Hand-over after the visit to a chain of pool dealers

They want a hydraulic suction pool cleaner under their own label: a head on the end of the filter hose that runs on the pump's suction alone and finds its own way over floor and walls. Their customers own family pools, don't want electricity in the water, and won't stand by to free it from corners.

What they asked for:
- 20,000 a year. Made cost about €60, with tools spread over three years.
- A 12 by 6 m pool with 1.5 m of water, floor and walls, in under three hours. The cleaned strip should be at least 380 mm wide.
- The pumps give 5 m³/h and can spare 0.15 bar for the head.
- Stones up to 8 mm must go through to the pump's basket. If something does stick, the owner clears it without tools.
- Tile and liner differ, so the owner wants to set by hand how hard the head holds on.
- It takes the tapered female cuff of a nominal 38 mm (1.5 inch) sectional hose, ten lengths of one metre. The hose must not wind itself up, whichever way the head turns.
- People push the hose on and pull it off with up to 100 N. They also haul the head out full of water with one hand at one end, again up to 100 N.
- Carton: with the hose connection upright, no more than 570 mm wide, 300 mm front to back and 270 mm high. Dry mass no more than 3.5 kg, because many buyers are older.
- It lives in chlorinated water up to 32 °C and dries in full sun.

The dealers do repairs themselves, with a screwdriver and ordinary hand tools. They stock few spares, so the fewer different parts the better.

**Design reasoning**

**How fast, and how hard it must hold**

Floor and walls make 72 + 54 = 126 m². If half as much again is covered twice, a 0.43 m strip needs 189 / (0.43 × 180) = 2.4 m/min. I aim for 2.6.

The hardest place is the wall. I estimate 6 N of weight under water and 13 N of suction holding the head on. With a friction of 0.8, two driven rows give 10 N of grip. One driven row, carrying half, gives 5.2 N and slides down. So both rows must drive.

**Two rows of rollers, split in the middle**

A flapping valve that hops the head along is the simplest drive, but it cannot back out of a corner. I choose driven rollers. Three rows of 93 mm would leave 21 mm of the 300 mm length for the suction mouth, so there are two, 170 mm apart. Each row is split, so that left and right can run against each other.

A gear from front to rear row would need an idler about 92 mm across, right through the suction channel. A toothed belt at each end goes round the tray instead. The belts run 1.5 mm clear of the floor, and the outer sleeves carry the head.

The cost aim decides the rollers' make-up: one set of moulds serves all four half rollers. The rear toothed rings therefore mesh with nothing and only join their cores. One handle moulding also serves both sides.

**A turbine that lets stones by**

The nozzle is 15.8 × 41.6 mm, so 5 m³/h enters at 2.1 m/s. Half that depth would double the jet's speed, but would stop an 8 mm stone. The jet acts 26 mm from the axis. At 260 rpm the vanes there move at 0.7 m/s, so the torque is 1.39 kg/s × 1.4 m/s × 0.026 m = 0.05 N m; at rest it is 0.075 N m.

Fixed blades would have to end 8 mm short of the 36 mm chamber radius and would miss a third of the jet. Six hinged acetal vanes reach 35.1 mm instead. A stone folds one back by 68°, which leaves 8.5 mm.

**From 260 rpm to 2.6 m/min**

The turbine lies parallel to the rollers, so spur gears do everything: 80/10 × 28/11 × 26/18 = 29.4. The rollers turn at 8.8 rpm, which is 2.6 m/min on 93 mm. At an estimated 55% efficiency, the stall pull is 0.075 × 29.4 × 0.55 / 0.0465 = 26 N. The rollers slip at about 15 N, so the turbine keeps turning against an obstacle.

If a stone jams one side, that side may take the whole stall torque. The 11-tooth pinion then carries 0.6 N m / 5.5 mm = 109 N, so the gearbox teeth have full round roots; their stress in wet acetal is still to be worked out.

The last pair is module 3 with open gaps, outside in the dirt. At slip its tooth force puts about 13 N on the middle of the 8 × 1 mm stainless axle tube. Over 478 mm that bends it 1.1 mm forward. The output gear stands almost above the axle, so this hardly opens the mesh. With one side jammed it is up to 41 N, and the teeth part by 1.6 mm of their 7 mm depth. The gear is 10 mm wide in a 13 mm ring, which covers the rows' 1.6 mm end float.

**Turning without anyone watching**

One cam for both sides would send the head back along its own strip. Two turbines would each still need reversing gear. So each side has a rocker with two pinions: through one the side runs backward, through both it runs forward.

Four steps of 12 to 38 teeth turn two cams once in 804 turbine turns, or 8 m of travel. The left cam lags by 20° at the ramp and 6° at the cliff, so the sides oppose each other for unequal spells and the head swings by unequal angles. A spring snaps each rocker into reverse. On the ramp the teeth engage while turning; I accept that wear to save a clutch.

**A gearbox full of water**

A dry gearbox would hold roughly 0.7 litre of air, and its 7 N of lift exceeds the head's 6 N. It would also need seals on a shaft with only 0.05 N m. So the box floods through 300 micron strainers. A sponge gasket, squeezed from 2 to 1.3 mm, closes the lid, and lip seals keep grit off the slow output shafts. The cost aim also rules out ten sealed ball bearings: moulded acetal bushes run in the water.

**Suction under the tray**

Two soft saw-toothed flaps steer dirt into mouths nearly 9 mm wide and 8.3 mm high. A hand slider over each relief port opens 34 × 10 mm and lowers the hold to an estimated 7.7 N. The throat snaps into the tray. To reach the turbine, the owner unsnaps the front flap, presses a thumb pad and draws the throat out.

**The hose end**

A ball level with the roof would put the cone's top at 269 mm, with nothing to spare. The duct therefore leaves behind, to a ball 159 mm up over the rear axle. The ball tilts 20°. Cone and collar turn on its stem, between a PTFE washer and a circlip, so the hose can untwist. The cone tapers from 38 mm to just under 44 mm.

**Materials and moulds**

At 20,000 a year every plastic piece of our own is injection moulded, and the deep walls of housings and roller cores have at least 0.6° of draft.
- ASA for housings, tray, handles, side plates and outlet, because of the sun.
- PP for float and throat; glass-filled PP for roller cores and rockers.
- Acetal for gears, bushes, end wheels and swivel.
- TPU for sleeves, belts and flaps.
- Clear copolyester for the gear covers, so that a fitter sees clip, pin and bush seated.

Shafts are turned from 316 stainless bar and the axles are cut from tube. Screws, washers, seals, clips, pins and strainers are bought. There are no cables, and the only hose is the owner's.

**Building and repairing it**

The lower housing takes bushes and seals from the sides, and springs, gear stack and turbine from above. Rockers, cams and output shafts follow, then lid, swivel and tray. The roller rows go in, the belts are stretched over, the handles go on, and the side plates lock their feet and the axles. Throat and flaps come last. There are only two screw sizes.

**Check against the brief**

- Size: met, 510 × 263 × 242.5 mm in a carton of 570 × 300 × 270 mm.
- Mass: the pieces add up to about 3.15 kg. Inside 3.5 kg by estimate, to be weighed.
- Strip: met, 430 mm between the bulkheads against 380.
- Three hours: missed by estimate. For 26° of each cam turn the head only swings, so it averages 2.58 × 334/360 = 2.4 m/min and needs 189 / (0.43 × 2.4) = 183 minutes. The gearing must be made faster, then tested.
- Corners and wall climbing: to be tested. With the sliders open, grip is 6.2 N against 6 N, so the head may not climb; their travel must be shortened.
- Pressure: about 8 kPa estimated against 15, to be measured.
- 8 mm stones: the mouths are to be measured with the suction on, as tray and sleeves give a little under it. The tray's edge stands 9.1 mm off the floor, and over the mouths the flaps' soft web is 0.8 mm thick, which leaves 9.1 - 0.8 = 8.3 mm. A web of 1.2 mm, as over the teeth, would leave 7.9 mm and miss by 0.1 mm. The higher mouths bring the openings from 2250 to 2300 mm², which costs 4% of the suction hold; the 13 N and 7.7 N above allow for it. From the throat on there is room, at the tightest 8.5 mm past a folded vane; whether the flow carries a stone through is to be tested.
- Clearing without tools: possible through the throat's opening; the thumb's reach to the pad is to be tested.
- Grip set by hand: met, the sliders take the hold from 13 to 7.7 N by estimate.
- Hose fit: not shown. The cone runs from 38 to 43.8 mm over 36.5 mm; the cuff's taper must be had from the dealers. Untwisting: the swivel turns without a stop, but its friction under suction is to be tested. The 100 N pull rests on a 0.4 mm snap bead and on the small screws of socket and elbow, to be tested.
- One-handed lift: 91 N goes across one screw, 12 MPa in the 2.15 mm saddle wall, where ASA yields at about 40. The thread in the handle is to be tested.
- Chlorine and sun: to be tested. The follower springs are wound from 316 wire, as 304 would pit first. 316 is weaker: pressed from 37 to 19.5 mm, a spring pushes with 26 N and its wire carries 650 MPa, against the 750 MPa that I allow, half its tensile strength. Each is pressed solid once before it is fitted, so that it has already set.
- Repairs: met in part. Screws, snaps and clips come apart with hand tools; the float is welded, and output gears and turbine hub are pressed on, so these are changed with their mates. Whether the dealers will stock such units, among 60 different parts, is still to be asked.
- Cost: not costed. Before release, parts, assembly and the tools for 43 mouldings, spread over 60,000 heads, must be added up against €60. Shared roller and handle moulds, water-run bushes and two screw sizes serve it.

design.py (build123d, millimetres) builds the pieces and their assembly, and ends with product, the parts list, where each made piece names the folder of its shop programs. Its other words: bodies: what moves as one, the first standing still; joins: how the copies of a body hold; joints: a tree, each at 0 in the pose drawn; flexible: thin and springy; stops: copies that meet at the end of a range; couples: gears, screws, belts and cables; followers: pushed along until they touch; rolls: how it runs on the floor; springs: their two ends; order: each copy with the way it comes from, and how far; show: about six seconds of the product at work; along: threaded on before the wire is fixed; yearly: how many are made in a year; spec: the ratings, loads, sizes and flows of such a product; drives: what moves each axis. Part 1 of 3:

FILE: design.py
"""Hydraulic suction pool cleaner: a water turbine drives two rows of split, finned rollers through a reversing gearbox."""

import functools
import math

from build123d import *


def polar(r, angle, centre=(0, 0)):
    return centre[0] + r * math.cos(math.radians(angle)), centre[1] + r * math.sin(math.radians(angle))


def bearing_of(a, b):
    """Direction from point a to point b, in degrees."""
    return math.degrees(math.atan2(b[1] - a[1], b[0] - a[0]))


def corner(a, b, opposite):
    """Angle between sides a and b of a triangle."""
    return math.degrees(math.acos((a * a + b * b - opposite * opposite) / (2 * a * b)))


# Mouldings. The nose points to -y; places across the rollers are (y, z).
SIDES = (1, -1)
WALL, THIN = 2.5, 2
DRAFT = math.tan(math.radians(0.6))
SHOW_DRAFT = math.tan(math.radians(1))
PLAY = 0.25  # on the diameter of a water-lubricated bearing
PRESS = 0.09  # on the diameter of a pressed seat; moulded sizes scatter as much, so each such piece is also knurled or shut in
SLIP = 0.12  # on the diameter of a wheel that is keyed by a flat and shut in along its shaft
LEAD, CHAMFER = 0.4, 0.5  # lead-ins on mouldings and on shafts
SCREW_PILOT, SCREW_CLEAR, SCREW_BOSS, SCREW_DEPTH = 2.8, 3.9, 7, 11.6  # thread-forming screw 3.5 x 13
SMALL_PILOT, SMALL_CLEAR, SMALL_BOSS, SMALL_DEPTH = 2.3, 3.3, 6.2, 8.2  # thread-forming screw 2.9 x 9.5

# Rollers; lengths count from the split in the middle
WORKING_WIDTH = 470
ROLLER_R, ROW_Y = 46.5, 85
FRONT_AXLE, REAR_AXLE = (-ROW_Y, ROLLER_R), (ROW_Y, ROLLER_R)
AXLE_D, AXLE_WALL, AXLE_LENGTH, AXLE_PLAY = 8, 1, 500, 0.4
INNER_R, FINS, FIN_HEIGHT, FIN = 44, 56, 3.6, 1.7
SPLIT, RING_X, RING_WIDTH, SLEEVE_END = 0.3, 61.3, 13, 220
RING_END = RING_X + RING_WIDTH
SLEEVE_WALL, STRETCH, CORE_WALL, CORE_FLOOR = 1.3, 0.4, 1.4, 1.7  # a sleeve's bore is 1% under its core
CORE_LIP_R, CORE_END = 44, 221.5
KEY_WIDTH, KEY_HEIGHT, SPIGOT_LENGTH = 3, 0.9, 5
DOGS, DOG_WIDTH, DOG_HEIGHT, DOG_LENGTH = 8, 1.6, 0.9, 20  # they drive an outer sleeve, each under a fin
PEGS, PEG_CIRCLE, PEG_D, PEG_BORE, PEG_LENGTH = 3, 21, 9, 5, 6
BUSH_D, BUSH_LENGTH, BUSH_FLANGE_D, BUSH_FLANGE = 11, 10, 15, 1.5
WASHER = 1.6
INNER_HUB_X = WASHER / 2 + 0.1 + BUSH_FLANGE
WHEEL_R, WHEEL_END, WHEEL_RIM_X, WHEEL_HUB_X, WHEEL_DISH_R, SPOKES = 41.8, 243.6, 240, 235, 32.5, 12
WHEEL_GROOVES, GROOVE_WIDTH, GROOVE_DEPTH = 24, 2.8, 2.2
BELT_WIDTH, BELT_R, BELT_RUN_TEETH = 13, 45, 15  # a pitch of 11.3 along the middle of the band, on the runs as on the wheels

# Gearing: places of the shafts, and teeth
OUTPUT = (-73, 113)
OUTPUT_TEETH, RING_TEETH, COARSE = 18, 26, 3
OUTPUT_GEAR_WIDTH, OUTPUT_HUB_X, OUTPUT_HUB_END, OUTPUT_END = 10, 70, 76.5, 82.5
OUTPUT_GEAR_X = RING_X + (RING_WIDTH - OUTPUT_GEAR_WIDTH) / 2  # in the middle of the ring, clear of the sleeves however the row floats
TURBINE_TEETH, DRIVE_TEETH, FINE, FINE_SHIFT = 10, 80, 0.8, 0.4  # the first stage, its module and its profile shift
SUN_TEETH, IDLER_TEETH, WHEEL_TEETH, STEP_PINION, STEP_WHEEL, SHIFT = 11, 21, 28, 12, 38, 0.3  # module 1
DEDENDUM, ROOT_ROUND = 1.35, 0.6  # in modules: the gearbox's teeth have full round roots of that height
LAY_TO_OUTPUT, LAY_TO_CAM, CAM_BEARING = 39, 37.6, 124.5
FIRST_STAGE, STEP_STAGE = FINE * (TURBINE_TEETH + DRIVE_TEETH) / 2, (STEP_PINION + STEP_WHEEL) / 2
LAY = polar(LAY_TO_OUTPUT, 0, OUTPUT)
TURBINE = polar(FIRST_STAGE, 0, LAY)
CAM = polar(LAY_TO_CAM, CAM_BEARING, LAY)
STACK = polar(STEP_STAGE, CAM_BEARING + corner(STEP_STAGE, LAY_TO_CAM, STEP_STAGE), LAY)
FACE, LONG_FACE, STACK_FACE = 5, 8, 7  # widths of wheels, of the long pinions and of the wheels of the cams' reduction
DRIVE_X, TURBINE_PINION_X, IDLER_X, IDLER_WIDTH = 28, 33.6, 39.4, 7.6
STACK_X, STACK_STEP, STEP_LENGTH, STACK_SLIDE = -30.7, 7.9, 15.5, 3  # the stack slides aside while the left drive gear goes in
CAM_WHEEL_X = STACK_X + 3 * STACK_STEP
OUTPUT_D, OUTPUT_FLAT, OUTPUT_SPIGOT_D, OUTPUT_START, OUTPUT_SHOULDER = 8, 2.6, 5, 35.3, 39.2
SHAFT_D, SHAFT_FLAT, STACK_PIN_X, STACK_PIN_LENGTH = 6, 2.1, -33.3, 40  # cam shaft and stack pin
LAY_PIN_D, LAY_PIN_X, LAY_PIN_LENGTH, LAY_HEAD_D, LAY_HEAD = 4, 25.3, 35, 6, 1  # headed pin ISO 2341 A
LAY_HEAD_X, LAY_SEAT_D, LAY_BOSS_D = LAY_PIN_X + LAY_PIN_LENGTH, LAY_PIN_D + 0.1, 8  # it slips in and pulls out by its head
TURBINE_D, TURBINE_FLAT, TURBINE_SHAFT_END, KNURL_D, KNURL_END = 4, 1.5, 40, 4.5, 7
JOURNAL_D, JOURNAL_X, CAM_SHAFT_END = 4, 51.2, 55.1  # the cam shaft is lowered between the walls with all its wheels on
CAM_BUSH_D, CAM_BUSH_X, CAM_FLANGE_D, CAM_FLANGE, CAM_BOSS_D = 7.5, 58.7, 9.5, 1.1, 10.8
OUTPUT_KNURL_D, OUTPUT_KNURL_END = 8.5, 76.3
CLIP_X, CLIP_GROOVE_D, CLIP_D, CLIP = 67.1, 6, 12, 0.7  # E-clip DIN 6799 6
OUTPUT_BUSH_X = 58.2
OUTPUT_WHEEL_END = OUTPUT_BUSH_X - BUSH_LENGTH - 0.3

# Reversing rocker, drawn with its second pinion in mesh
ROCKER_X, ROCKER_THICK, STUD_D, STUD_BOSS_R, ROCKER_END = 47.3, 3, 6, 6, 54.7
CAP_D, CAP_HEAD, PLUG_D, PLUG_LENGTH, PLUG_PRESS = 9, 1.2, 3, 5, 0.05
FIRST_ARM, SECOND_ARM, IDLER_MESH = (SUN_TEETH + IDLER_TEETH) / 2 + SHIFT, 19, (IDLER_TEETH + WHEEL_TEETH) / 2
SECOND_BEARING = 180 + corner(SECOND_ARM, LAY_TO_OUTPUT, IDLER_MESH)
FIRST_BEARING = SECOND_BEARING - corner(FIRST_ARM, SECOND_ARM, IDLER_TEETH)
SWING = 180 - corner(FIRST_ARM, LAY_TO_OUTPUT, IDLER_MESH) - FIRST_BEARING
FIRST_IDLER, SECOND_IDLER = polar(FIRST_ARM, FIRST_BEARING, LAY), polar(SECOND_ARM, SECOND_BEARING, LAY)
FOLLOWER_ARM, FOLLOWER_BEARING, FOLLOWER_D, FOLLOWER_FLAT = 20, 80, 6, 1.8
CAM_HIGH, CAM_LOW = (math.dist(CAM, polar(FOLLOWER_ARM, FOLLOWER_BEARING + a, LAY)) - FOLLOWER_D / 2 for a in (0, SWING))
CAM_X, CAM_THICK, CAM_HUB_X, SPACER_D = 50.6, 2.8, 35.8, 9
# Degrees of cam. A short ramp lifts the rocker into forward, with 4 in neutral; at the cliff the spring snaps it into reverse
CAM_TOP, CAM_RISE, CAM_DWELL, CAM_FALL = 70, 14, 190, 5
CAM_LAG = 20, 6  # the left cam's, at ramp and cliff: the sides run against each other for 16 and for 6, and so turn the head unequally
SPRING_X, SPRING_Y, SPRING_TOP, SPRING_TOOTH = ROCKER_X + ROCKER_THICK / 2, -7, 110, 4.5
SPRING_D, SPRING_WIRE, SPRING_FREE, SPRING_COILS = 9.4, 1, 37, 12

# Turbine
ROTOR_HALF, VANES, VANE_CIRCLE, BEAD_D, BLADE, VANE_FOLD = 21.3, 6, 12.5, 4.4, 1.8, 68
VANE_LINE = (7, 0), (14.6, 1.7), (21.5, 6.4)  # end of the straight neck, middle and tip of the curve
CHAMBER_R, CHAMBER_HALF, CHAMBER_OUT = 36, 23, 25
INLET_Y, THROAT_Z = (TURBINE[0] - CHAMBER_R, -14), 24
BEARING_D, BEARING_X, BEARING_KEY, KEY_R = 10, ROTOR_HALF + 0.3, 2.4, 6.5
CHEEK_R, CHEEK = VANE_CIRCLE + BEAD_D / 2 + 0.9, 1.15  # the bearing's plain disc, which keeps the vanes in their sockets
BARB, BARB_HALF, SLIT, SLIT_Z = 0.75, 8, 1.2, 52  # the inlet throat's tongues
HOOD_SCREWS, HOOD_TAB, HOOD_TONGUE = ((33, 25), (-33, 25), (12, -44)), 4.5, (4.3, 6.5)

# Drive housing
BOX_HALF, REAR_HALF, NOSE_Y, STEP_Y, REAR_Y = 58, 44, -111.5, 2, 41.5
RIM_Z, CREASE_Z, NOSE_FLOOR, SUMP_Z, WELL_R, NOSE_R, CHIN = 150.8, 116, 94.6, 88, 37, 9, 5
GASKET, GASKET_GAP, GASKET_WIDTH, LIP, RIM_TONGUE = 2, 1.3, 1.8, 0.9, 1.1  # the gasket lies in a groove between two lips
RIM_WIDTH = GASKET_WIDTH + 2 * LIP
LID_Z = RIM_Z + THIN
LEDGE_Z = LID_Z + WALL
SHOULDER_Z, CROWN_Z, SHOULDER_R, CROWN_R, VALLEY_R = 179, 185.6, 13, 32, 14
CRADLE_Y, CRADLE_R, FLOAT_Y, FLOAT_R = -84, 12, -108.5, 11
SADDLE_Y, SADDLE_END, SADDLE_TOP, SADDLE_FOOT, SADDLE_HALF, SADDLE_LEAN, SADDLE_R, SADDLE_BLEND = 32, 59.5, 186, 163, 11, 0.42, 8, 3
TONGUE_X, TONGUE_HALF, TONGUE_Z = 44.8, 7, (167, 182.5)
HANDLE_SCREW, HANDLE_SCREW_WELL = (49.5, SADDLE_Y + TONGUE_HALF + 2.3, 178.5), 7.5  # from behind, into each rear tongue
FRONT_SCREW, TOWER_Z, REAR_SCREW, FLOAT_SCREW = (30, -96), 142.5, (50, 8), (14, -99)
TRAY_SCREWS = (47.5, -28, 73), (*HOOD_SCREWS[0], 87)  # on towers of the tray, wide apart against the hose's leverage
TOWER_D, DOWEL_D = 11.6, 6
STACK_PILLARS = (STACK_PIN_X, -31.4), (3.9, 8.3)
SEAL_D, SEAL_WIDTH = 16, 7
SEAL_BOSS_D, SEAL_BOSS_X = 20, OUTPUT_BUSH_X + BUSH_FLANGE + SEAL_WIDTH
DRAIN, FILTER_D, FILTER = (35, LAY[0], 73), 12, 1.5  # a strainer each side, at the bottom of the well
VENT = (0, REAR_Y - FILTER, 161.5)  # a third strainer's seat, in the rear wall above the duct
BLEED_WIDTH, BLEED_Z = 1.2, (179, 183)  # an air slot behind, at the top of the roof
COVER, COVER_R, COVER_X, COVER_BOTTOM = (-66, 108), 44, 60, 95
TAB = [(-75, 149), (-60, 149), (-67.5, 164.5, 2.5)]
COVER_EARS, EAR_X, EAR_END, EAR_D, EAR_LEG, GUARD_END = [polar(50, a, COVER) for a in (131.5, 1)], 65, 71, 13, 8.6, 75

# Outlet and hose swivel
DUCT_Z, DUCT_BORE, SPIGOT_D, FLANGE_Y, FLANGE, FLANGE_HALF, WING_Y, CAP_Z = 131, 30, 34, 47.8, 3.2, 47, 27, (111, 151.5)
ELBOW_SCREW, ELBOW_SCREW_Z = 27, (117, 138)
SWIVEL, BALL_R, SOCKET_R, NECK_R, SWIVEL_TILT = (ROW_Y, 159), 25, 27.7, 20, 20
SOCKET_SCREW, SOCKET_SKIRT, SOCKET_LUG = 34.5, 7, 2.5
COLLAR_Z, SLOT_Z, CONE_Z, FLARE_Z, CONE_TOP = 19, 23, 25, 47, 83.5  # above the ball's centre
STEM_R, STEM_TOP, HUB_TOP, SLIP_RING_R, SLIP_RING = 17.5, 54, 26, 22.5, 1  # collar and cone turn on the stem, on a PTFE washer
CIRCLIP_Z, CIRCLIP_GROOVE_R, CIRCLIP = HUB_TOP + 0.3, 16.5, 1.5  # circlip DIN 471 35 x 1.5
SNAP_R, BEAD, BEAD_Z = 29.8, 0.4, 26.4  # the cone's rim snaps over a bead on the collar
CONE_FLARE_R, CONE_TIP_D, CONE_ROOT_D, CONE_SLOTS = 32.5, 38, 43, 16  # takes the tapered cuff of a sectional 38 mm (1.5 inch) pool hose

# Suction tray and sliders
TRAY_END, RIDGE_Z, RIDGE_HALF, SKIRT_Z, SKIRT_HALF, EAVES_Z, EAVES_HALF = 238.5, 56, 14, 9, 37.8, 42, 33
HEM_Z, HEM_BEAD, HEM_BEAD_Z, FLAP_WALL, FLAP_GAP = 16, 0.7, 10.5, 1.2, 0.6
FLAP_WEB = 0.8  # over the mouths, so that an 8 mm stone passes under it
NOTCHES, NOTCH_PITCH, NOTCH, FLAP_Y = 8, 54, 10.5, (30, 54)  # the flap's mouths, and how far in and out its teeth reach
FLAP_END = NOTCHES * NOTCH_PITCH / 2
TRUNK_Z, TRUNK_HALF, TRUNK_Y, FOOT_Z, FOOT_HALF, FOOT_END, GUSSET_Z = 68, 28, (-37, 16), 79, 15, 69, 78
PLINTH_Z, PLINTH_HALF, PLINTH_END = 60, 11, 86
PORT_X, PORT_HALF, SLIDER_X, SLIDER_LENGTH, SLIDER_HALF, SLIDER_TRAVEL = (127, 179), 5, 152, 58, 9, 36
LEAF_X, LEAF_DROP, LEAF, LEAF_REACH, LEAF_HALF, LEAF_PRELOAD = (sum(PORT_X) + SLIDER_TRAVEL) / 2, 9, 1, 16, 7.5, 0.45
PLATE_PINS, PLATE_STOPS = [(23.5, 59), (-23.5, 59)], [(35, 26), (-35, 26)]
PLATE_SCREW, LUG_Z = (241.5, 26), 38  # driven from below; the lugs that they draw up level the plate

# Side plates and handles
PLATE_X, PLATE_FACE, PLATE_R, PLATE_BOTTOM, PLATE_KNEE = 245.3, 251.5, 19.5, 18, 53
OVAL_END_R, OVAL_HALF, OVAL_HEIGHT, NOTCH_HALF = 7.5, 13.5, 3.5, 83
AXLE_BOSS_X = 238.8  # leaves each row 1.6 of end float, for the scatter of its mouldings and of the tray
HANDLE_X, HANDLE_FOOT = SADDLE_END + 0.1, 51
# The round blend where the prongs run together: x, height of its floor, its half width, height of its edges
CROTCH_ROWS = [(165, 136.8, 3.4, 139.8), (175, 141.6, 5, 145.2), (183, 145.4, 6, 149.2), (190, 147.8, 6, 149.3), (198, 145.3, 5, 145.5)]
FOOT_CORNER = [(64, 40), (75, 63), (120, 66.4), (120, 40)]  # cut off to clear the axle boss
# One prong: back (x, z), rim (x, z), inner and outer y of its back, lean of its flanks, radius of its shoulders
HANDLE_ROWS = [
    (54, 183.5, 54, 163, 23, 41.5, 0.42, 6),
    (82, 181, 80, 158.5, 21, 39.5, 0.42, 6),
    (110, 176.5, 106, 154, 18.5, 37, 0.42, 6),
    (137, 170.5, 131, 148.5, 15.5, 34, 0.42, 6),
    (163, 162, 155, 142, 12, 31, 0.42, 6),
    (187, 151.5, 178, 135, 5.5, 28.5, 0.42, 6),
    (208, 140.5, 199, 127.5, -11, 26.5, 0.42, 6),
    (226.5, 129.5, 216, 119, -15, 25, 0.42, 6),
    (240, 117, 228.5, 109.5, -15, 25.5, 0.45, 6),
    (246, 101, 236, 98, -15, 30.5, 0.5, 6),
    (247.7, 87, 242, 86, -15, 43.5, 0.6, 5),
    (248.3, 76, 244.9, 75.5, -15, 60, 0.6, 4),
    (248.6, 67, 245.3, 67, -15, 76, 0.6, 3.2),
    (248.8, 58, 245.5, 58, -15, 88, 0.6, 3.2),
    (249, 50, 245.7, 50, -15, 96, 0.6, 3.2),
]


def on_x(x, place, side=1, angle=0):
    """A plane across the rollers that looks outward on that side, its x turned by angle from +y toward +z."""
    return Plane((side * x, *place), x_dir=(0, *polar(1, angle)), z_dir=(side, 0, 0))


def upward(x, y, z):
    return Plane((x, y, z), x_dir=(1, 0, 0), z_dir=(0, 0, 1))


def downward(x, y, z):
    return Plane((x, y, z), x_dir=(1, 0, 0), z_dir=(0, 0, -1))


def on_y(x, y, z, way=1):
    return Plane((x, y, z), x_dir=(1, 0, 0), z_dir=(0, way, 0))


def figure(plane, points):
    """A closed sketch. A point is (u, v), (u, v, radius of its corner), or (u, v, a point on the arc that leads to it)."""
    path = []
    for before, point, after in zip([points[-1], *points], points, [*points[1:], points[0]]):
        here, extra = Vector(*point[:2]), point[2] if len(point) > 2 else None
        if isinstance(extra, tuple) or not extra:
            path.append((here, extra or None))
            continue
        a, b = (Vector(*before[:2]) - here).normalized(), (Vector(*after[:2]) - here).normalized()
        half = math.acos(a.dot(b)) / 2
        path.append((here + a * extra / math.tan(half), None))
        path.append((here + b * extra / math.tan(half), here + (a + b).normalized() * extra * (1 / math.sin(half) - 1)))
    edges = [Edge.make_three_point_arc(p, via, q) if via else Edge.make_line(p, q) for (p, _), (q, via) in zip(path, [*path[1:], path[0]])]
    return plane * Face(Wire(edges))


def mirrored(points):
    """The points, then their mirror images across u = 0 in reverse."""
    return [*points, *[(-u, *rest) for u, *rest in reversed(points) if u]]


def prism(plane, points, length, mode=Mode.ADD):
    extrude(figure(plane, points), length, dir=plane.z_dir, mode=mode)


def across(points, half, mode=Mode.ADD):
    """A (y, z) outline, extruded to both sides of the middle."""
    prism(Plane.YZ.offset(-half), points, 2 * half, mode)


def lathe(points, at=Plane.XY, mode=Mode.ADD):
    """A (radius, height) outline, revolved about the plane's normal."""
    revolve(figure(Plane(at.origin, at.x_dir, -at.y_dir), points), Axis(at.origin, at.z_dir), mode=mode)


def post(at, d, length, draft=DRAFT, mode=Mode.ADD):
    """A round boss that stands on the plane and is d across at its tip."""
    lathe([(0, 0), (d / 2 + draft * length, 0), (d / 2, length), (0, length)], at, mode)


def hole(at, d, depth, draft=0, lead=LEAD):
    """A cored hole into the plane's face, d across at its mouth, with a lead-in."""
    mouth = [(d / 2 + lead, 0), (d / 2, -lead)] if lead else [(d / 2, 0)]
    lathe([(0, 0), *mouth, (d / 2 - draft * depth, -depth), (0, -depth)], at, Mode.SUBTRACT)


def pilot(at, d=SCREW_PILOT, depth=SCREW_DEPTH):
    """A drafted hole for a thread-forming screw, d across where the thread grips."""
    hole(at, d + DRAFT * min(depth, SCREW_DEPTH), depth, DRAFT)


def slab(us, vs, base, tip, r=0, draft=DRAFT, at=Plane.XY, mode=Mode.ADD):
    """A block of these sizes at height base that narrows by its draft toward height tip."""
    ends = []
    for height, t in ((base, 0), (tip, draft * abs(tip - base))):
        (u0, u1), (v0, v1), radius = sorted(us), sorted(vs), r and r - t
        ends.append(figure(at.offset(height),
                           [(u0 + t, v0 + t, radius), (u1 - t, v0 + t, radius), (u1 - t, v1 - t, radius), (u0 + t, v1 - t, radius)]))
    loft(ends, ruled=True, mode=mode)


def rib(us, vs, tip, base, r=0, at=Plane.XY, mode=Mode.ADD):
    """A drafted rib of these sizes at its tip."""
    slab(us, vs, tip, base, r, -DRAFT, at, mode)


def about(middle, half):
    return middle - half, middle + half


def flat_bore(d, flat, z0, z1, play=SLIP):
    """A D-shaped bore for a shaft with a flat."""
    r, flat = (d + play) / 2, flat + play / 2
    chord = math.sqrt(r * r - flat * flat)
    prism(Plane.XY.offset(z0), [(flat, chord), (flat, -chord, (-r, 0))], z1 - z0, Mode.SUBTRACT)
    for face in (downward(0, 0, z0), upward(0, 0, z1)):
        hole(face, d - 1.8, 1.4, 0, 1.2)


def tooth_outline(count, shift, module, addendum, dedendum, backlash, root_round=0):
    """A spur gear of 20 degrees, one tooth on +x, its teeth thinned by backlash; with root_round, one arc joins each flank to the next."""
    angle, pitch = math.radians(20), module * count / 2
    base, tip, root = pitch * math.cos(angle), pitch + module * (addendum + shift), pitch - module * (dedendum - shift)
    start = max(base, root + module * root_round)
    middle = start + 0.4 * (tip - start)

    def flank(r, way, k):
        roll = math.acos(base / max(r, base))
        half = (math.pi / 2 + 2 * shift * math.tan(angle) - backlash / module) / count + math.tan(angle) - angle - math.tan(roll) + roll
        return polar(r, 360 * k / count + way * math.degrees(half))

    points = []
    for k in range(count):
        tooth = [flank(start, -1, k), (*flank(tip, -1, k), flank(middle, -1, k)), flank(tip, 1, k),
                 (*flank(start, 1, k), flank(middle, 1, k))]
        if root_round:
            points += [(*tooth[0], polar(root, 360 * (k - 0.5) / count)), *tooth[1:]]
        else:
            points += [flank(root, -1, k), *tooth, flank(root, 1, k)] if root < base - 0.01 else tooth
    return points


def teeth(count, z, width, shift=0, module=1, addendum=1):
    prism(Plane.XY.offset(z), tooth_outline(count, shift, module, addendum, DEDENDUM, 0.1, ROOT_ROUND), width)


def dish(r0, r1, face, floor):
    """A ring-shaped pocket that leaves a wheel its hub, web and rim."""
    lean = 0.1 * abs(face - floor)
    lathe([(r0, face), (r0 + lean, floor, 0.6), (r1 - lean, floor, 0.6), (r1, face)], mode=Mode.SUBTRACT)


def meshed(angle, count, centre, other_count, other):
    """The angle at which the other gear's teeth fall into this one's gaps."""
    line = bearing_of(centre, other)
    return (line + 180 + 180 / other_count - (angle - line) * count / other_count) % (360 / other_count)


# Rollers


def core_radius(r):
    """At its mouth, under a sleeve of radius r."""
    return r - FIN_HEIGHT - SLEEVE_WALL + STRETCH


def sleeve(r, mouth, far):
    """A finned sleeve; bore and grooves follow the core's draft."""
    root, fall = r - FIN_HEIGHT, DRAFT * abs(far - mouth)

    def flank(radius, way, angle):
        return polar(way * FIN / 2, angle + 90, polar(radius, angle))

    def fins(z, foot):
        """Round tips, and grooves with round bottoms."""
        tip, groove, points = r - FIN / 2, math.pi * foot / FINS - FIN / 2, []
        for k in range(FINS):
            angle = 360 * k / FINS
            points += [(*flank(foot + groove, -1, angle), polar(foot, angle - 180 / FINS)), flank(tip, -1, angle),
                       (*flank(tip, 1, angle), polar(r, angle)), flank(foot + groove, 1, angle)]
        return figure(Plane.XY.offset(z), points)

    loft([fins(mouth, root), fins(far, root - fall)], ruled=True)
    lathe([(0, mouth), (root - SLEEVE_WALL, mouth), (root - SLEEVE_WALL - fall, far), (0, far)], mode=Mode.SUBTRACT)


def dogs(r, play=0, mode=Mode.ADD):
    """Drafted keys with a narrow nose, on a seat of radius r at the outer sleeve's end, or their grooves."""
    ends = []
    for back, narrower in ((0, 0), (DOG_LENGTH - 2, DRAFT * DOG_LENGTH), (DOG_LENGTH + 5 * play, LEAD)):
        seat, half = r - DRAFT * back, DOG_WIDTH / 2 + play - narrower
        ends.append(figure(Plane.XY.offset(SLEEVE_END - back),
                           [(seat - 0.5, -half), (seat + DOG_HEIGHT, -half, 0.3), (seat + DOG_HEIGHT, half, 0.3), (seat - 0.5, half)]))
    with PolarLocations(0, DOGS, 3 * 360 / FINS):
        add(Solid.make_loft([end.outer_wire() for end in ends], ruled=True), mode=mode)


def make_inner_sleeve():
    with BuildPart() as part:
        sleeve(INNER_R, SPLIT, RING_X)
    return part.part


def make_outer_sleeve():
    with BuildPart() as part:
        sleeve(ROLLER_R, SLEEVE_END, RING_END)
        lathe([(ROLLER_R + 0.5, SLEEVE_END - 4), (ROLLER_R + 0.5, SLEEVE_END), (ROLLER_R - 1.5, SLEEVE_END)], mode=Mode.SUBTRACT)
        dogs(core_radius(ROLLER_R) - STRETCH, 0.1, Mode.SUBTRACT)
    return part.part


def core_cup(r, mouth, closed):
    """A drafted cup with sockets for the ring's pegs in its floor."""
    way, narrow = math.copysign(1, closed - mouth), r - DRAFT * abs(closed - mouth)
    floor = closed - way * CORE_FLOOR
    lathe([(0, closed), (narrow, closed, 2), (r, mouth), (r - CORE_WALL, mouth), (narrow - CORE_WALL, floor, 0.8), (0, floor)])
    for k in range(PEGS):
        place = polar(PEG_CIRCLE, 360 * k / PEGS)
        outward, inward = (upward, downward) if way > 0 else (downward, upward)
        post(inward(*place, floor), PEG_D + 3.2, PEG_LENGTH - CORE_FLOOR, SHOW_DRAFT)
        hole(outward(*place, closed), PEG_D, PEG_LENGTH)


def make_inner_core():
    with BuildPart() as part:
        core_cup(core_radius(INNER_R), SPLIT, RING_X)
        post(downward(0, 0, RING_X - CORE_FLOOR), BUSH_FLANGE_D - 0.6, RING_X - CORE_FLOOR - INNER_HUB_X)
        hole(upward(0, 0, RING_X), BUSH_D + 1.4, RING_X - INNER_HUB_X - BUSH_LENGTH, DRAFT)
        hole(downward(0, 0, INNER_HUB_X), BUSH_D, BUSH_LENGTH + 1)
    return part.part


def make_outer_core():
    bore = core_radius(ROLLER_R) - CORE_WALL
    with BuildPart() as part:
        core_cup(core_radius(ROLLER_R), SLEEVE_END, RING_END)
        lathe([(bore, SLEEVE_END), (CORE_LIP_R, SLEEVE_END), (CORE_LIP_R, CORE_END), (bore + LEAD, CORE_END), (bore, CORE_END - LEAD)])
        dogs(core_radius(ROLLER_R))
        crest, fall, floor = bore - KEY_HEIGHT, DRAFT * (SLEEVE_END - RING_END), RING_END + CORE_FLOOR - 0.5
        for angle in (0, 180):  # keys that drive the end wheel by two of its grooves
            prism(Plane.XZ.rotated((0, 0, angle)).offset(-KEY_WIDTH / 2),
                  [(crest - fall, floor), (bore + 0.6 - fall, floor), (bore + 0.6, CORE_END - LEAD),
                   (crest, CORE_END - 2 * LEAD)], KEY_WIDTH)
        hole(downward(0, 0, RING_END), AXLE_D + 3, CORE_FLOOR)
    return part.part


def make_toothed_ring():
    """Its hollow pegs drive both cores, and let the roller flood."""
    half = RING_WIDTH / 2
    with BuildPart() as part:
        prism(Plane.XY.offset(-half), tooth_outline(RING_TEETH, 0.5, COARSE, 1.15, 1.5, 0.7), RING_WIDTH)
        for way in SIDES:
            dish(6.3, 34.6, way * half, way * THIN / 2)
        with PolarLocations(37.4, RING_TEETH):  # each tooth is cored from both sides
            for way in SIDES:
                add(Solid.make_cone(1.5, 1.3, half - 0.6, Plane((0, 0, way * half), z_dir=(0, 0, -way))), mode=Mode.SUBTRACT)
        r, end = (PEG_D + PRESS) / 2, half + PEG_LENGTH
        for k in range(PEGS):
            at = upward(*polar(PEG_CIRCLE, 360 * k / PEGS), 0)
            lathe([(0, -end), (r - LEAD, -end), (r, LEAD - end), (r, -half), (r + 0.2, 0), (r, half), (r, end - LEAD), (r - LEAD, end),
                   (0, end)], at)
            lathe([(0, -end), (PEG_BORE / 2 + 0.2, -end), (PEG_BORE / 2, 0), (PEG_BORE / 2 + 0.2, end), (0, end)], at, Mode.SUBTRACT)
        lathe([(0, -half), (AXLE_D / 2 + 0.6, -half), (AXLE_D / 2 + 0.3, 0), (AXLE_D / 2 + 0.6, half), (0, half)], mode=Mode.SUBTRACT)
    return part.part


def make_end_wheel():
    """Spoked pulley; its grooves show as notches beside the belt."""
    spigot, start, web = core_radius(ROLLER_R) - CORE_WALL + PRESS / 2, CORE_END - SPIGOT_LENGTH, WHEEL_HUB_X - THIN
    tip = spigot - DRAFT * (SLEEVE_END - start)  # the spigot follows the core's draft
    hub, back, floor, half = WHEEL_HUB_X - BUSH_LENGTH, WHEEL_END - THIN, WHEEL_R - GROOVE_DEPTH, GROOVE_WIDTH / 2
    with BuildPart() as part:
        lathe([(0, hub), (7.3, hub), (7.5, web), (WHEEL_DISH_R + 1.7, web), (WHEEL_DISH_R + 2.1, back), (floor - 1.9, back),
               (floor - 1.6, start), (tip - LEAD, start), (tip, start + LEAD), (spigot, SLEEVE_END), (spigot, CORE_END),
               (WHEEL_R - 0.2, CORE_END), (WHEEL_R, WHEEL_RIM_X), (WHEEL_R - 0.4, WHEEL_END, 1), (WHEEL_DISH_R + 0.2, WHEEL_END, 0.8),
               (WHEEL_DISH_R - 0.2, WHEEL_HUB_X), (0, WHEEL_HUB_X)])
        with BuildPart(mode=Mode.PRIVATE) as groove:
            loft([figure(Plane.XY.offset(z), [(floor - t, -half - t), (WHEEL_R + 1, -half - t - 0.9), (WHEEL_R + 1, half + t + 0.9),
                                              (floor - t, half + t)])
                  for z, t in ((WHEEL_RIM_X, 0), (start, 0.25))], ruled=True)
        with PolarLocations(0, WHEEL_GROOVES):
            add(groove.part, mode=Mode.SUBTRACT)
        with PolarLocations(0, SPOKES):
            add(Solid.extrude(figure(Plane.XY.offset(web), [(13, -1.2, 0.8), (30.5, -4, 1), (30.5, 4, 1), (13, 1.2, 0.8)]), (0, 0, THIN)),
                mode=Mode.SUBTRACT)
        hole(upward(0, 0, WHEEL_HUB_X), BUSH_D, BUSH_LENGTH)
    return part.part


def make_belt():
    """Endless, smooth outside and toothed inside; x runs from the front wheel to the rear one."""
    pitch, turn = 2 * ROW_Y / BELT_RUN_TEETH, WHEEL_GROOVES // 2
    half = GROOVE_WIDTH / 2 - 0.2
    tooth = (-half - 0.5, 0), (-half, GROOVE_DEPTH - 0.3), (half, GROOVE_DEPTH - 0.3), (half + 0.5, 0)
    inside = []
    for k in range(BELT_RUN_TEETH + turn):
        for along, depth in tooth:
            past = (k - BELT_RUN_TEETH) + along / pitch
            inside.append(polar(WHEEL_R - depth, 90 - 180 * past / turn, (ROW_Y, 0)) if past > 0
                          else (ROW_Y + past * pitch, WHEEL_R - depth))
    with BuildPart() as part:
        with BuildSketch():
            SlotCenterToCenter(2 * ROW_Y, 2 * BELT_R)
        extrude(amount=BELT_WIDTH)
        prism(Plane.XY, [*inside, *[(-u, -v) for u, v in inside]], BELT_WIDTH, Mode.SUBTRACT)
    return part.part


def make_bush():
    """For the axles and the output shafts; a thrust washer or a seal lies against its flange and keeps it in."""
    r, bore = (BUSH_D + PRESS) / 2, (AXLE_D + PLAY) / 2
    with BuildPart() as part:
        lathe([(bore + LEAD, -BUSH_LENGTH), (r - 0.3, -BUSH_LENGTH), (r, 2.2 - BUSH_LENGTH), (r, 0), (BUSH_FLANGE_D / 2, 0),
               (BUSH_FLANGE_D / 2, BUSH_FLANGE), (bore + LEAD, BUSH_FLANGE), (bore, BUSH_FLANGE - LEAD), (bore, LEAD - BUSH_LENGTH)])
    return part.part


def make_axle():
    with BuildPart() as part:
        Cylinder(AXLE_D / 2, AXLE_LENGTH)
        chamfer(part.edges().filter_by(GeomType.CIRCLE), LEAD)
        Cylinder(AXLE_D / 2 - AXLE_WALL, AXLE_LENGTH, mode=Mode.SUBTRACT)
    return part.part


# Side plates, handles and tray


def plate_outline(x, t):
    end = polar(PLATE_R - t, -70, (ROW_Y, ROLLER_R))
    top, tip, knee = ROLLER_R + PLATE_R - t, ROW_Y + PLATE_R - t, (PLATE_KNEE - t / 8, PLATE_BOTTOM + t)
    return figure(Plane.YZ.offset(x), [(*knee, 6), end, (ROW_Y, top, (tip, ROLLER_R)), (-ROW_Y, top), (-end[0], end[1], (-tip, ROLLER_R)),
                                       (-knee[0], knee[1], 6)])


def oval(x, t):
    """The long boss on a side plate: two flat arcs between round ends."""
    sag = OVAL_HALF - OVAL_END_R
    slope = 2 * math.degrees(math.atan(sag / ROW_Y))
    u, v = polar(OVAL_END_R - t, 90 - slope, (ROW_Y, 0))
    half, tip = OVAL_HALF - t, ROW_Y + OVAL_END_R - t
    return figure(on_x(x, (0, ROLLER_R)), [(u, v, (tip, 0)), (-u, v, (0, half)), (-u, -v, (-tip, 0)), (u, -v, (0, -half))])


def make_side_plate():
    back = PLATE_FACE - WALL
    with BuildPart() as part:
        loft([plate_outline(PLATE_X, 0), plate_outline(PLATE_FACE, 0.4)], ruled=True)
        fillet(part.edges().group_by(Axis.X)[-1], 2.4)
        loft([plate_outline(PLATE_X, 2.2), plate_outline(back, 2.6)], ruled=True, mode=Mode.SUBTRACT)
        slab(about(0, NOTCH_HALF), (ROLLER_R + PLATE_R - 4, ROLLER_R + PLATE_R + 2), PLATE_X, back, 0, SHOW_DRAFT, Plane.YZ,
             Mode.SUBTRACT)  # the handle's foot enters here
        crest = PLATE_FACE + OVAL_HEIGHT
        loft([oval(PLATE_FACE, 0), oval(crest, 2.2)], ruled=True)
        loft([oval(crest, 4.8), oval(crest - 2, 6.8)], ruled=True, mode=Mode.SUBTRACT)
        fillet(part.edges().group_by(Axis.X)[-1], 1.5)
        loft([oval(back, 1.4), oval(crest - 4.2, 2.6)], ruled=True, mode=Mode.SUBTRACT)
        for place in (FRONT_AXLE, REAR_AXLE):
            post(on_x(-PLATE_FACE, place, -1), AXLE_D + 4.4, PLATE_FACE - AXLE_BOSS_X)
            hole(on_x(-AXLE_BOSS_X, place, -1), AXLE_D + AXLE_PLAY, AXLE_LENGTH / 2 + 0.7 - AXLE_BOSS_X, DRAFT, 2 * LEAD)
        for place in PLATE_PINS + PLATE_STOPS:  # hollow posts that seat on the tray's end
            root, r = on_x(-back - THIN, place, -1), SCREW_BOSS / 2
            length = back + THIN - TRAY_END
            lathe([(0, 0), (r + DRAFT * length, 0), (r, length - LEAD), (r - LEAD, length), (0, length)], root)
            hole(on_x(-TRAY_END, place, -1), SCREW_BOSS - 3.4, back - TRAY_END, DRAFT, 0)
        for side in SIDES:  # lugs for the screws, with a gusset on each side of the tray's boss
            x, y = PLATE_SCREW
            rib(about(side * y, 5.5), (LUG_Z - WALL, LUG_Z), x - 4, back + THIN, at=Plane.YZ)
            with BuildPart():
                for way in SIDES:
                    rib(about(side * y + way * 4.8, 0.7), (LUG_Z - 1, LUG_Z + 10), x - 4, back + THIN, at=Plane.YZ)
                prism(Plane.XZ.offset(-50), [(TRAY_END, LUG_Z - 1), (back + THIN, LUG_Z - 1), (back + THIN, LUG_Z + 9)], 100, Mode.INTERSECT)
            hole(upward(x, side * y, LUG_Z + 1), SCREW_CLEAR, WALL + 2, 0, 0)
    return part.part


@functools.cache
def prong(t):
    """The rear prong and half of the leg, solid, t inside their skin and deeper than their rim."""
    sections = []
    for k, (x, z, rim_x, rim_z, y0, y1, lean, r) in enumerate(HANDLE_ROWS):
        a, b = HANDLE_ROWS[max(k - 1, 0)], HANDLE_ROWS[min(k + 1, len(HANDLE_ROWS) - 1)]
        inner, outer = (t * math.hypot(1, lean, (b[i] - a[i]) / math.dist(a[:2], b[:2])) for i in (4, 5))
        down = Vector(rim_x - x, 0, rim_z - z)
        depth = down.length + 3 + t / 2
        plane = Plane((x, 0, z), x_dir=(0, 1, 0), z_dir=Vector(0, 1, 0).cross(down))
        sections.append(figure(plane, [(y0 + inner - lean * depth, depth), (y0 + inner - lean * t, t, r - t),
                                       (y1 - outer + lean * t, t, r - t), (y1 - outer + lean * depth, depth)]))
    return Solid.make_loft([s.outer_wire() for s in sections])


def under_handle(t=0):
    """All that lies under the handle's rim, or under a line t above it."""
    rim = [Vector(rim_x, rim_z) + Vector(x - rim_x, z - rim_z).normalized() * t for x, z, rim_x, rim_z, *_ in HANDLE_ROWS]
    with BuildPart() as part:
        with BuildSketch(Plane.XZ):
            with BuildLine():
                Spline(*rim)
                Polyline(rim[-1], (rim[-1].X + 2, 0), (0, 0), (0, rim[0].Y), rim[0])
            make_face()
        extrude(amount=150, both=True)
    return part.part


def tongue(t=0, end=HANDLE_X + 1, mode=Mode.ADD):
    """The tenon on a prong that enters the saddle, or its room."""
    low = TONGUE_Z[0] - (10 if t else 0)
    slab((TONGUE_X + t, end), about(SADDLE_Y, TONGUE_HALF - t), low, TONGUE_Z[1] - t, 0, DRAFT, mode=mode)


def make_handle():
    """A forked channel, open underneath."""
    with BuildPart() as room:
        add(prong(WALL))
        rib((40, HANDLE_X + THIN + 0.2), (0, 70), 155, 190, mode=Mode.SUBTRACT)  # end wall of the prong
        rib((212, 260), about(10, 0.6), 70, 150, mode=Mode.SUBTRACT)  # stiffens the knee
        rib((168, 214), about(0, 0.7), 118, 170, mode=Mode.SUBTRACT)  # keel and bulkhead at the fork
        rib(about(175, 0.7), (0, 70), 130, 170, mode=Mode.SUBTRACT)
    with BuildPart() as part:
        add(prong(0))
        loft([figure(Plane.YZ.offset(x), [(-half, edge), (half, edge, (0, floor)), (half, floor - 7), (-half, floor - 7)])
              for x, floor, half, edge in CROTCH_ROWS])
        add(room.part, mode=Mode.SUBTRACT)
        add(under_handle(), mode=Mode.SUBTRACT)
        prism(Plane.XZ.offset(-120), [(HANDLE_X, TONGUE_Z[0]), (HANDLE_X + 1.3, HANDLE_FOOT), (270, HANDLE_FOOT), (270, 200),
                                      (HANDLE_X + 0.4, 200)], 120, Mode.INTERSECT)
        prism(Plane.YZ.offset(230), FOOT_CORNER, 30, Mode.SUBTRACT)
        tongue()
        tongue(THIN, HANDLE_X - 0.3, Mode.SUBTRACT)
        # A boss for the saddle's screw, with a pad that meets the pocket's wall; on both prongs, as one handle serves both sides
        (x, _, z), pad, r = HANDLE_SCREW, SADDLE_Y + TONGUE_HALF + 0.15, SCREW_BOSS / 2
        rib((TONGUE_X + 1, x + r), about(SADDLE_Y, TONGUE_HALF - 1), z - r, TONGUE_Z[1] - 1)
        lathe([(0, -LEAD), (r, -LEAD), (r - LEAD, 0), (0, 0)], on_y(x, pad, z))
        pilot(on_y(x, pad, z))
        hole(on_x(PLATE_FACE, PLATE_PINS[0]), SCREW_BOSS + 0.5, 8, 0, 0)
        mirror(about=Plane.XZ)
    return part.part


def tray_body(t):
    """The suction channel with its trunk, the housing's two feet and its four towers, t inside their skin."""
    low = SKIRT_Z - t
    with BuildPart() as part:
        across(mirrored([(SKIRT_HALF - t, low), (SKIRT_HALF - 0.1 - t, HEM_Z), (EAVES_HALF - t, EAVES_Z - t / 2, 6 - t),
                         (RIDGE_HALF - t / 3, RIDGE_Z - t, 5 - t)]), TRAY_END)
        if t:
            prism(Plane.XZ.offset(-60), mirrored([(TRAY_END, low), (TRAY_END, LUG_Z), (TRAY_END - t, LUG_Z), (TRAY_END - t - 0.2, RIDGE_Z)]),
                  120, Mode.INTERSECT)
        rib(about(0, TRUNK_HALF - t), (TRUNK_Y[0] + t, TRUNK_Y[1] - t), TRUNK_Z - t, low, 3 - t)
        for side in SIDES:
            with BuildPart():
                rib((side * (TRUNK_HALF - 1 + t), side * (FOOT_END - t)), about(0, FOOT_HALF - t), FOOT_Z - t, EAVES_Z, 3 - t)
                prism(Plane.XZ.offset(-30), [(side * (54 - t / 4), FOOT_Z - t), (side * 80, FOOT_Z - t),
                                             (side * (80 - t / 4), FOOT_Z - 13 - t)], 60, Mode.SUBTRACT)
            rib((side * (FOOT_END - 8), side * (PLINTH_END - t)), about(0, PLINTH_HALF - t), PLINTH_Z - t, EAVES_Z + 8, 3 - t)
            for x, y, top in TRAY_SCREWS:
                post(upward(side * x, y, HEM_Z + 4), TOWER_D - 2 * t, top - t * WALL / THIN - HEM_Z - 4)
    return part.part


def make_tray():
    end = PLATE_FACE - 2 * WALL - 0.5
    with BuildPart() as part:
        add(tray_body(0))
        add(tray_body(THIN), mode=Mode.SUBTRACT)
        slab(about(0, CHAMBER_HALF), (INLET_Y[0], INLET_Y[1] + 0.2), TRUNK_Z, TRUNK_Z - 3, 0, 0, mode=Mode.SUBTRACT)
        split(bisect_by=Plane.YZ, keep=Keep.TOP)
        for y in (-12, -7, 7, 12):  # beads down the foot's slope
            prism(Plane.XZ.offset(-y - 0.9), [(54.5, FOOT_Z - 1), (56, FOOT_Z + 0.8, 1), (FOOT_END - 0.6, FOOT_Z - 5.5, 1),
                                              (FOOT_END - 0.5, FOOT_Z - 8.5)], 1.8)
        for side in SIDES:  # the bead that a skirt flap snaps over
            slab((0, FLAP_END), (side * (SKIRT_HALF - 1), side * (SKIRT_HALF + HEM_BEAD)), SKIRT_Z, HEM_BEAD_Z, 0, 0)
        with BuildPart():  # the bulkhead shuts the channel short of the belt, and keeps the flaps from it
            rib((FLAP_END - 1.3, FLAP_END), about(0, SKIRT_HALF), SKIRT_Z, RIDGE_Z)
            add(tray_body(1), mode=Mode.INTERSECT)
        for x, y, top in TRAY_SCREWS:
            hole(upward(x, y, top), SCREW_CLEAR, WALL)
        hole(upward(SPRING_X, SPRING_Y, FOOT_Z), DOWEL_D + 0.2, THIN)
        with BuildPart():  # a web from the trunk to the front tower keeps the strainer in its seat
            x, y, _ = TRAY_SCREWS[0]
            rib((TRUNK_HALF - 1, x - 3), about(y - 2, 0.6), DRAIN[2] - 0.1, EAVES_Z - 4)
            add(tray_body(1), mode=Mode.SUBTRACT)
        with BuildPart():  # end bracket
            rib((TRAY_END - THIN, TRAY_END + 5), about(0, EAVES_HALF - 1), GUSSET_Z, EAVES_Z - 2)
            for y in (-31, -16, -6, 6, 16, 31):
                rib((185, TRAY_END), about(y, 0.6), GUSSET_Z, EAVES_Z - 2)
            rib(about(228, 0.6), about(0, 16), GUSSET_Z, EAVES_Z)
            prism(Plane.XZ.offset(-50), [(TRAY_END, 30), (TRAY_END, GUSSET_Z), (227, GUSSET_Z), (194, 46), (194, 30)], 100, Mode.INTERSECT)
            add(tray_body(1), mode=Mode.SUBTRACT)
        for place in PLATE_PINS:  # sleeves that pilot the side plate and hold the handle's foot against it
            post(on_x(TRAY_END, place), SCREW_BOSS + 3.6, end - TRAY_END)
            hole(on_x(end, place), SCREW_BOSS + 0.35, end - TRAY_END, DRAFT)
        for side in SIDES:  # bosses for the side plate's screws
            x, y = PLATE_SCREW
            slab(about(side * y, SCREW_BOSS / 2), (LUG_Z, LUG_Z + SCREW_DEPTH + THIN), TRAY_END - 1, x + SCREW_BOSS / 2, at=Plane.YZ)
            pilot(downward(x, side * y, LUG_Z))
        # Relief port with the slider's guides
        slab(PORT_X, about(0, PORT_HALF), RIDGE_Z, RIDGE_Z - THIN, 0, 0, mode=Mode.SUBTRACT)
        first, last = SLIDER_X - SLIDER_LENGTH / 2 - SLIDER_TRAVEL, SLIDER_X + SLIDER_LENGTH / 2
        for side in SIDES:
            slab((first, last), (side * (SLIDER_HALF + 0.2), side * (SLIDER_HALF + 1.6)), RIDGE_Z - 1, RIDGE_Z + 1.2)
        lathe([(0, -1), (1.9, -1), (1.7, 3.5, 1.4), (0, 3.5)], upward(last + 3, 0, RIDGE_Z))
        mirror(about=Plane.YZ)
    return part.part


def flap_tooth(z, t):
    """Plan of one V-shaped blade, t thick, with its point outward."""
    (inner, outer), half = FLAP_Y, (NOTCH_PITCH - NOTCH) / 2
    side = math.hypot(half, outer - inner)
    u, v = t / 2 * side / (outer - inner), t / 2 * side / half
    return figure(Plane.XY.offset(z), [(half + u, inner), (0, outer + v), (-half - u, inner), (u - half, inner), (0, outer - v),
                                       (half - u, inner)])


def make_skirt_flap():
    """Soft teeth close the gap under the tray, so that suction holds the head to a wall, and plough dirt into the mouths."""
    (inner, outer), under, hem = FLAP_Y, SKIRT_Z - FLAP_WALL, FLAP_END - 2
    leg, lip, half = SKIRT_HALF - THIN - 0.1, SKIRT_HALF + HEM_BEAD + 0.05, (NOTCH_PITCH - NOTCH) / 2
    with BuildPart() as tooth:
        loft([flap_tooth(FLAP_GAP, 1), flap_tooth(under, 1.3)], ruled=True)
        prism(Plane.XY.offset(under), mirrored([(half + 1.2, inner), (1.5, outer + 1)]), FLAP_WALL)
    with BuildPart() as part:
        with GridLocations(NOTCH_PITCH, 0, NOTCHES + 1, 1):
            add(tooth.part)
        slab(about(0, FLAP_END), (inner, lip + FLAP_WALL), SKIRT_Z - FLAP_WEB, SKIRT_Z, 0, 0)
        slab(about(0, FLAP_END), (0, outer + 2), 0, SKIRT_Z, 0, 0, mode=Mode.INTERSECT)
        for side in SIDES:  # a blade under each bulkhead, to the middle
            slab((side * (FLAP_END - 1.3), side * FLAP_END), (0.2, outer - 1), under, FLAP_GAP, 0, SHOW_DRAFT)
            slab((side * (FLAP_END - 5), side * FLAP_END), (0.2, inner), under, SKIRT_Z, 0, 0)
        across([(leg, SKIRT_Z), (leg, SKIRT_Z + 2), (leg - LEAD, SKIRT_Z + 3), (leg - FLAP_WALL, SKIRT_Z + 3), (leg - FLAP_WALL, SKIRT_Z)], hem)
        across([(lip + FLAP_WALL, SKIRT_Z), (lip + FLAP_WALL - 0.1, HEM_BEAD_Z + 1.5), (lip - 0.1, HEM_BEAD_Z + 1.5),
                (SKIRT_HALF + 0.05, HEM_BEAD_Z + 0.6), (SKIRT_HALF + 0.05, HEM_BEAD_Z + 0.05), (lip, HEM_BEAD_Z + 0.05), (lip, SKIRT_Z)], hem)
    return part.part

def make_slider():
    """Covers the relief port; its two rails run in the port and stop at its ends."""
    rails = about(LEAF_X - SLIDER_X, (PORT_X[1] - PORT_X[0] - SLIDER_TRAVEL) / 2)
    with BuildPart() as part:
        prism(Plane.YZ.offset(-SLIDER_LENGTH / 2),
              mirrored([(SLIDER_HALF, 0), (SLIDER_HALF - 0.2, 3, 1.3), (SLIDER_HALF - 3.6, 3, 1.3), (SLIDER_HALF - 3.8, 1.5)]),
              SLIDER_LENGTH)
        with BuildPart():  # grip
            rib(about(0, 1.2), about(0, 9), 12, 1)
            prism(Plane.YZ.offset(-2), mirrored([(7, 1), (6, 11, 5)]), 4, Mode.INTERSECT)
        for side in SIDES:
            slab(rails, (side * (PORT_HALF - 0.15), side * (PORT_HALF - 2)), 0, -THIN, 0, 0)
        post(downward(LEAF_X - SLIDER_X, 0, 0), SMALL_BOSS + 0.4, LEAF_DROP)
        pilot(downward(LEAF_X - SLIDER_X, 0, -LEAF_DROP), SMALL_PILOT, LEAF_DROP)
    return part.part


def make_slider_spring():
    """A leaf under the tray's ridge; its friction keeps the slider's setting."""
    rise = LEAF_DROP - THIN + LEAF_PRELOAD
    upper = [(4.5, 0, 2), (LEAF_REACH - 3, rise, 3), (LEAF_REACH, rise)]
    lower = [(LEAF_REACH, rise - LEAF), (LEAF_REACH - 2.6, rise - LEAF, 1.8), (4.9, -LEAF, 3.2)]
    with BuildPart() as part:
        prism(Plane.XZ.offset(-LEAF_HALF), mirrored([*upper, *lower]), 2 * LEAF_HALF)
        hole(upward(0, 0, 0), SMALL_CLEAR, LEAF, 0, 0)
    return part.part


def throat_mouth(z, t, wider=0, back=0):
    half, (front, rear) = CHAMBER_HALF - 0.2, (INLET_Y[0] + 0.2, INLET_Y[1])
    return figure(Plane.XY.offset(z), mirrored([(half + wider - t, front - wider / 3 + t),
                                                (half + wider - t, rear + back - t * (1.2 if back else 1))]))


def throat_bore():
    ends = throat_mouth(TRUNK_Z + 4.6, THIN), throat_mouth(TRUNK_Z - THIN, THIN - 0.2), throat_mouth(THROAT_Z, THIN, 2.4, 26)
    return Solid.make_loft([end.outer_wire() for end in ends], ruled=True)


def make_inlet_throat():
    """Nozzle that couples the tray to the turbine chamber; a thumb on the rear tongue frees it, to clear the turbine."""
    (front, rear), shoulder = (INLET_Y[0] + 0.2, INLET_Y[1]), TRUNK_Z - THIN
    with BuildPart() as part:
        loft([throat_mouth(shoulder, 0, 1, 1), throat_mouth(THROAT_Z, 0, 2.4, 26)], ruled=True)
        loft([throat_mouth(shoulder, 0.05), throat_mouth(TRUNK_Z + 2.9, 0.12), throat_mouth(TRUNK_Z + 4.6, 0.12 + LEAD)], ruled=True)
        for y, way, ramp in ((front + 0.1, -1, BARB), (rear - 0.1, 1, 0)):  # the front barb is ramped both ways, and lets go by itself
            barb = (-0.5, 0.1 - ramp / 2), (0, 0.1 - ramp / 2), (BARB, 0.1 + ramp / 2), (BARB, 0.9), (0, 2.6), (-0.5, 2.6)
            across([(y + way * out, TRUNK_Z + up) for out, up in barb], BARB_HALF)
        for x in (-4, 0, 4):  # thumb pad
            rib(about(x, 0.7), (rear, rear + 8), shoulder - 3, SLIT_Z + 2)
        add(throat_bore(), mode=Mode.SUBTRACT)
        for side in SIDES:
            slab((side * BARB_HALF, side * (BARB_HALF + SLIT)), (front - 3, 0), SLIT_Z, TRUNK_Z + 5, 0, 0, mode=Mode.SUBTRACT)
    return part.part


# Drive housing


@functools.cache
def tub(t):
    """The lower housing's body, t inside its skin."""
    width = about(0, BOX_HALF - t)
    with BuildPart() as part:
        slab(width, (NOSE_Y + CHIN + t, -30), RIM_Z, NOSE_FLOOR + t, 13.5 - t)
        fillet(part.edges().group_by(Axis.Z)[0], 12 - t)
        with BuildPart() as bumper:
            slab(width, (NOSE_Y + t, -30), RIM_Z, CREASE_Z - CHIN - 1 + t, NOSE_R - t)
            chamfer(bumper.edges().group_by(Axis.Z)[0], CHIN + 1 - 0.6 * t)
        slab(width, (-57 + t, STEP_Y - t), RIM_Z, SUMP_Z + t, 3.5 - t)
        with BuildPart():  # well under the drive gears
            post(on_x(-BOX_HALF, LAY), 2 * (WELL_R - t), 2 * BOX_HALF, 0)
            slab(about(0, BOX_HALF - 2 - t), (-80, STEP_Y - 1 - t), 104, 70, mode=Mode.INTERSECT)
        with BuildPart():  # narrower rear, sloping underneath
            slab(about(0, REAR_HALF - t), (-10, REAR_Y - t), RIM_Z, SUMP_Z + t, 4 - t)
            across([(20 - t * 1.4, SUMP_Z), (50 - t * 1.4, SUMP_Z + 30), (50, SUMP_Z)], REAR_HALF + 1, Mode.SUBTRACT)
    return part.part


def chamber_outline(t, low):
    """Side view of the turbine chamber's lower half and its inlet, t outside the water."""
    r, (front, rear) = CHAMBER_R + t, INLET_Y
    lip = TURBINE[1] - math.sqrt(r * r - (TURBINE[0] - rear - t) ** 2)
    return [(front - t, TURBINE[1]), (front - t + DRAFT * (TURBINE[1] - low), low), (rear + t - DRAFT * (lip - low), low), (rear + t, lip),
            (*polar(r, 0, TURBINE), polar(r, -60, TURBINE))]


def rim_outline(t):
    """The joint of the two housings, t inside their skin."""
    half, rear = BOX_HALF - t, REAR_HALF - t
    return mirrored([(half, NOSE_Y + t, NOSE_R - t), (half, STEP_Y - t, max(3.5 - t, 0.5)), (rear, STEP_Y - t, t / 2),
                     (rear, REAR_Y - t, max(4 - t, 0.5))])


def rim_band(outer, inner, z, height, mode=Mode.ADD):
    at = Plane.XY.offset(z)
    extrude(figure(at, rim_outline(outer)) - figure(at, rim_outline(inner)), height, dir=at.z_dir, mode=mode)
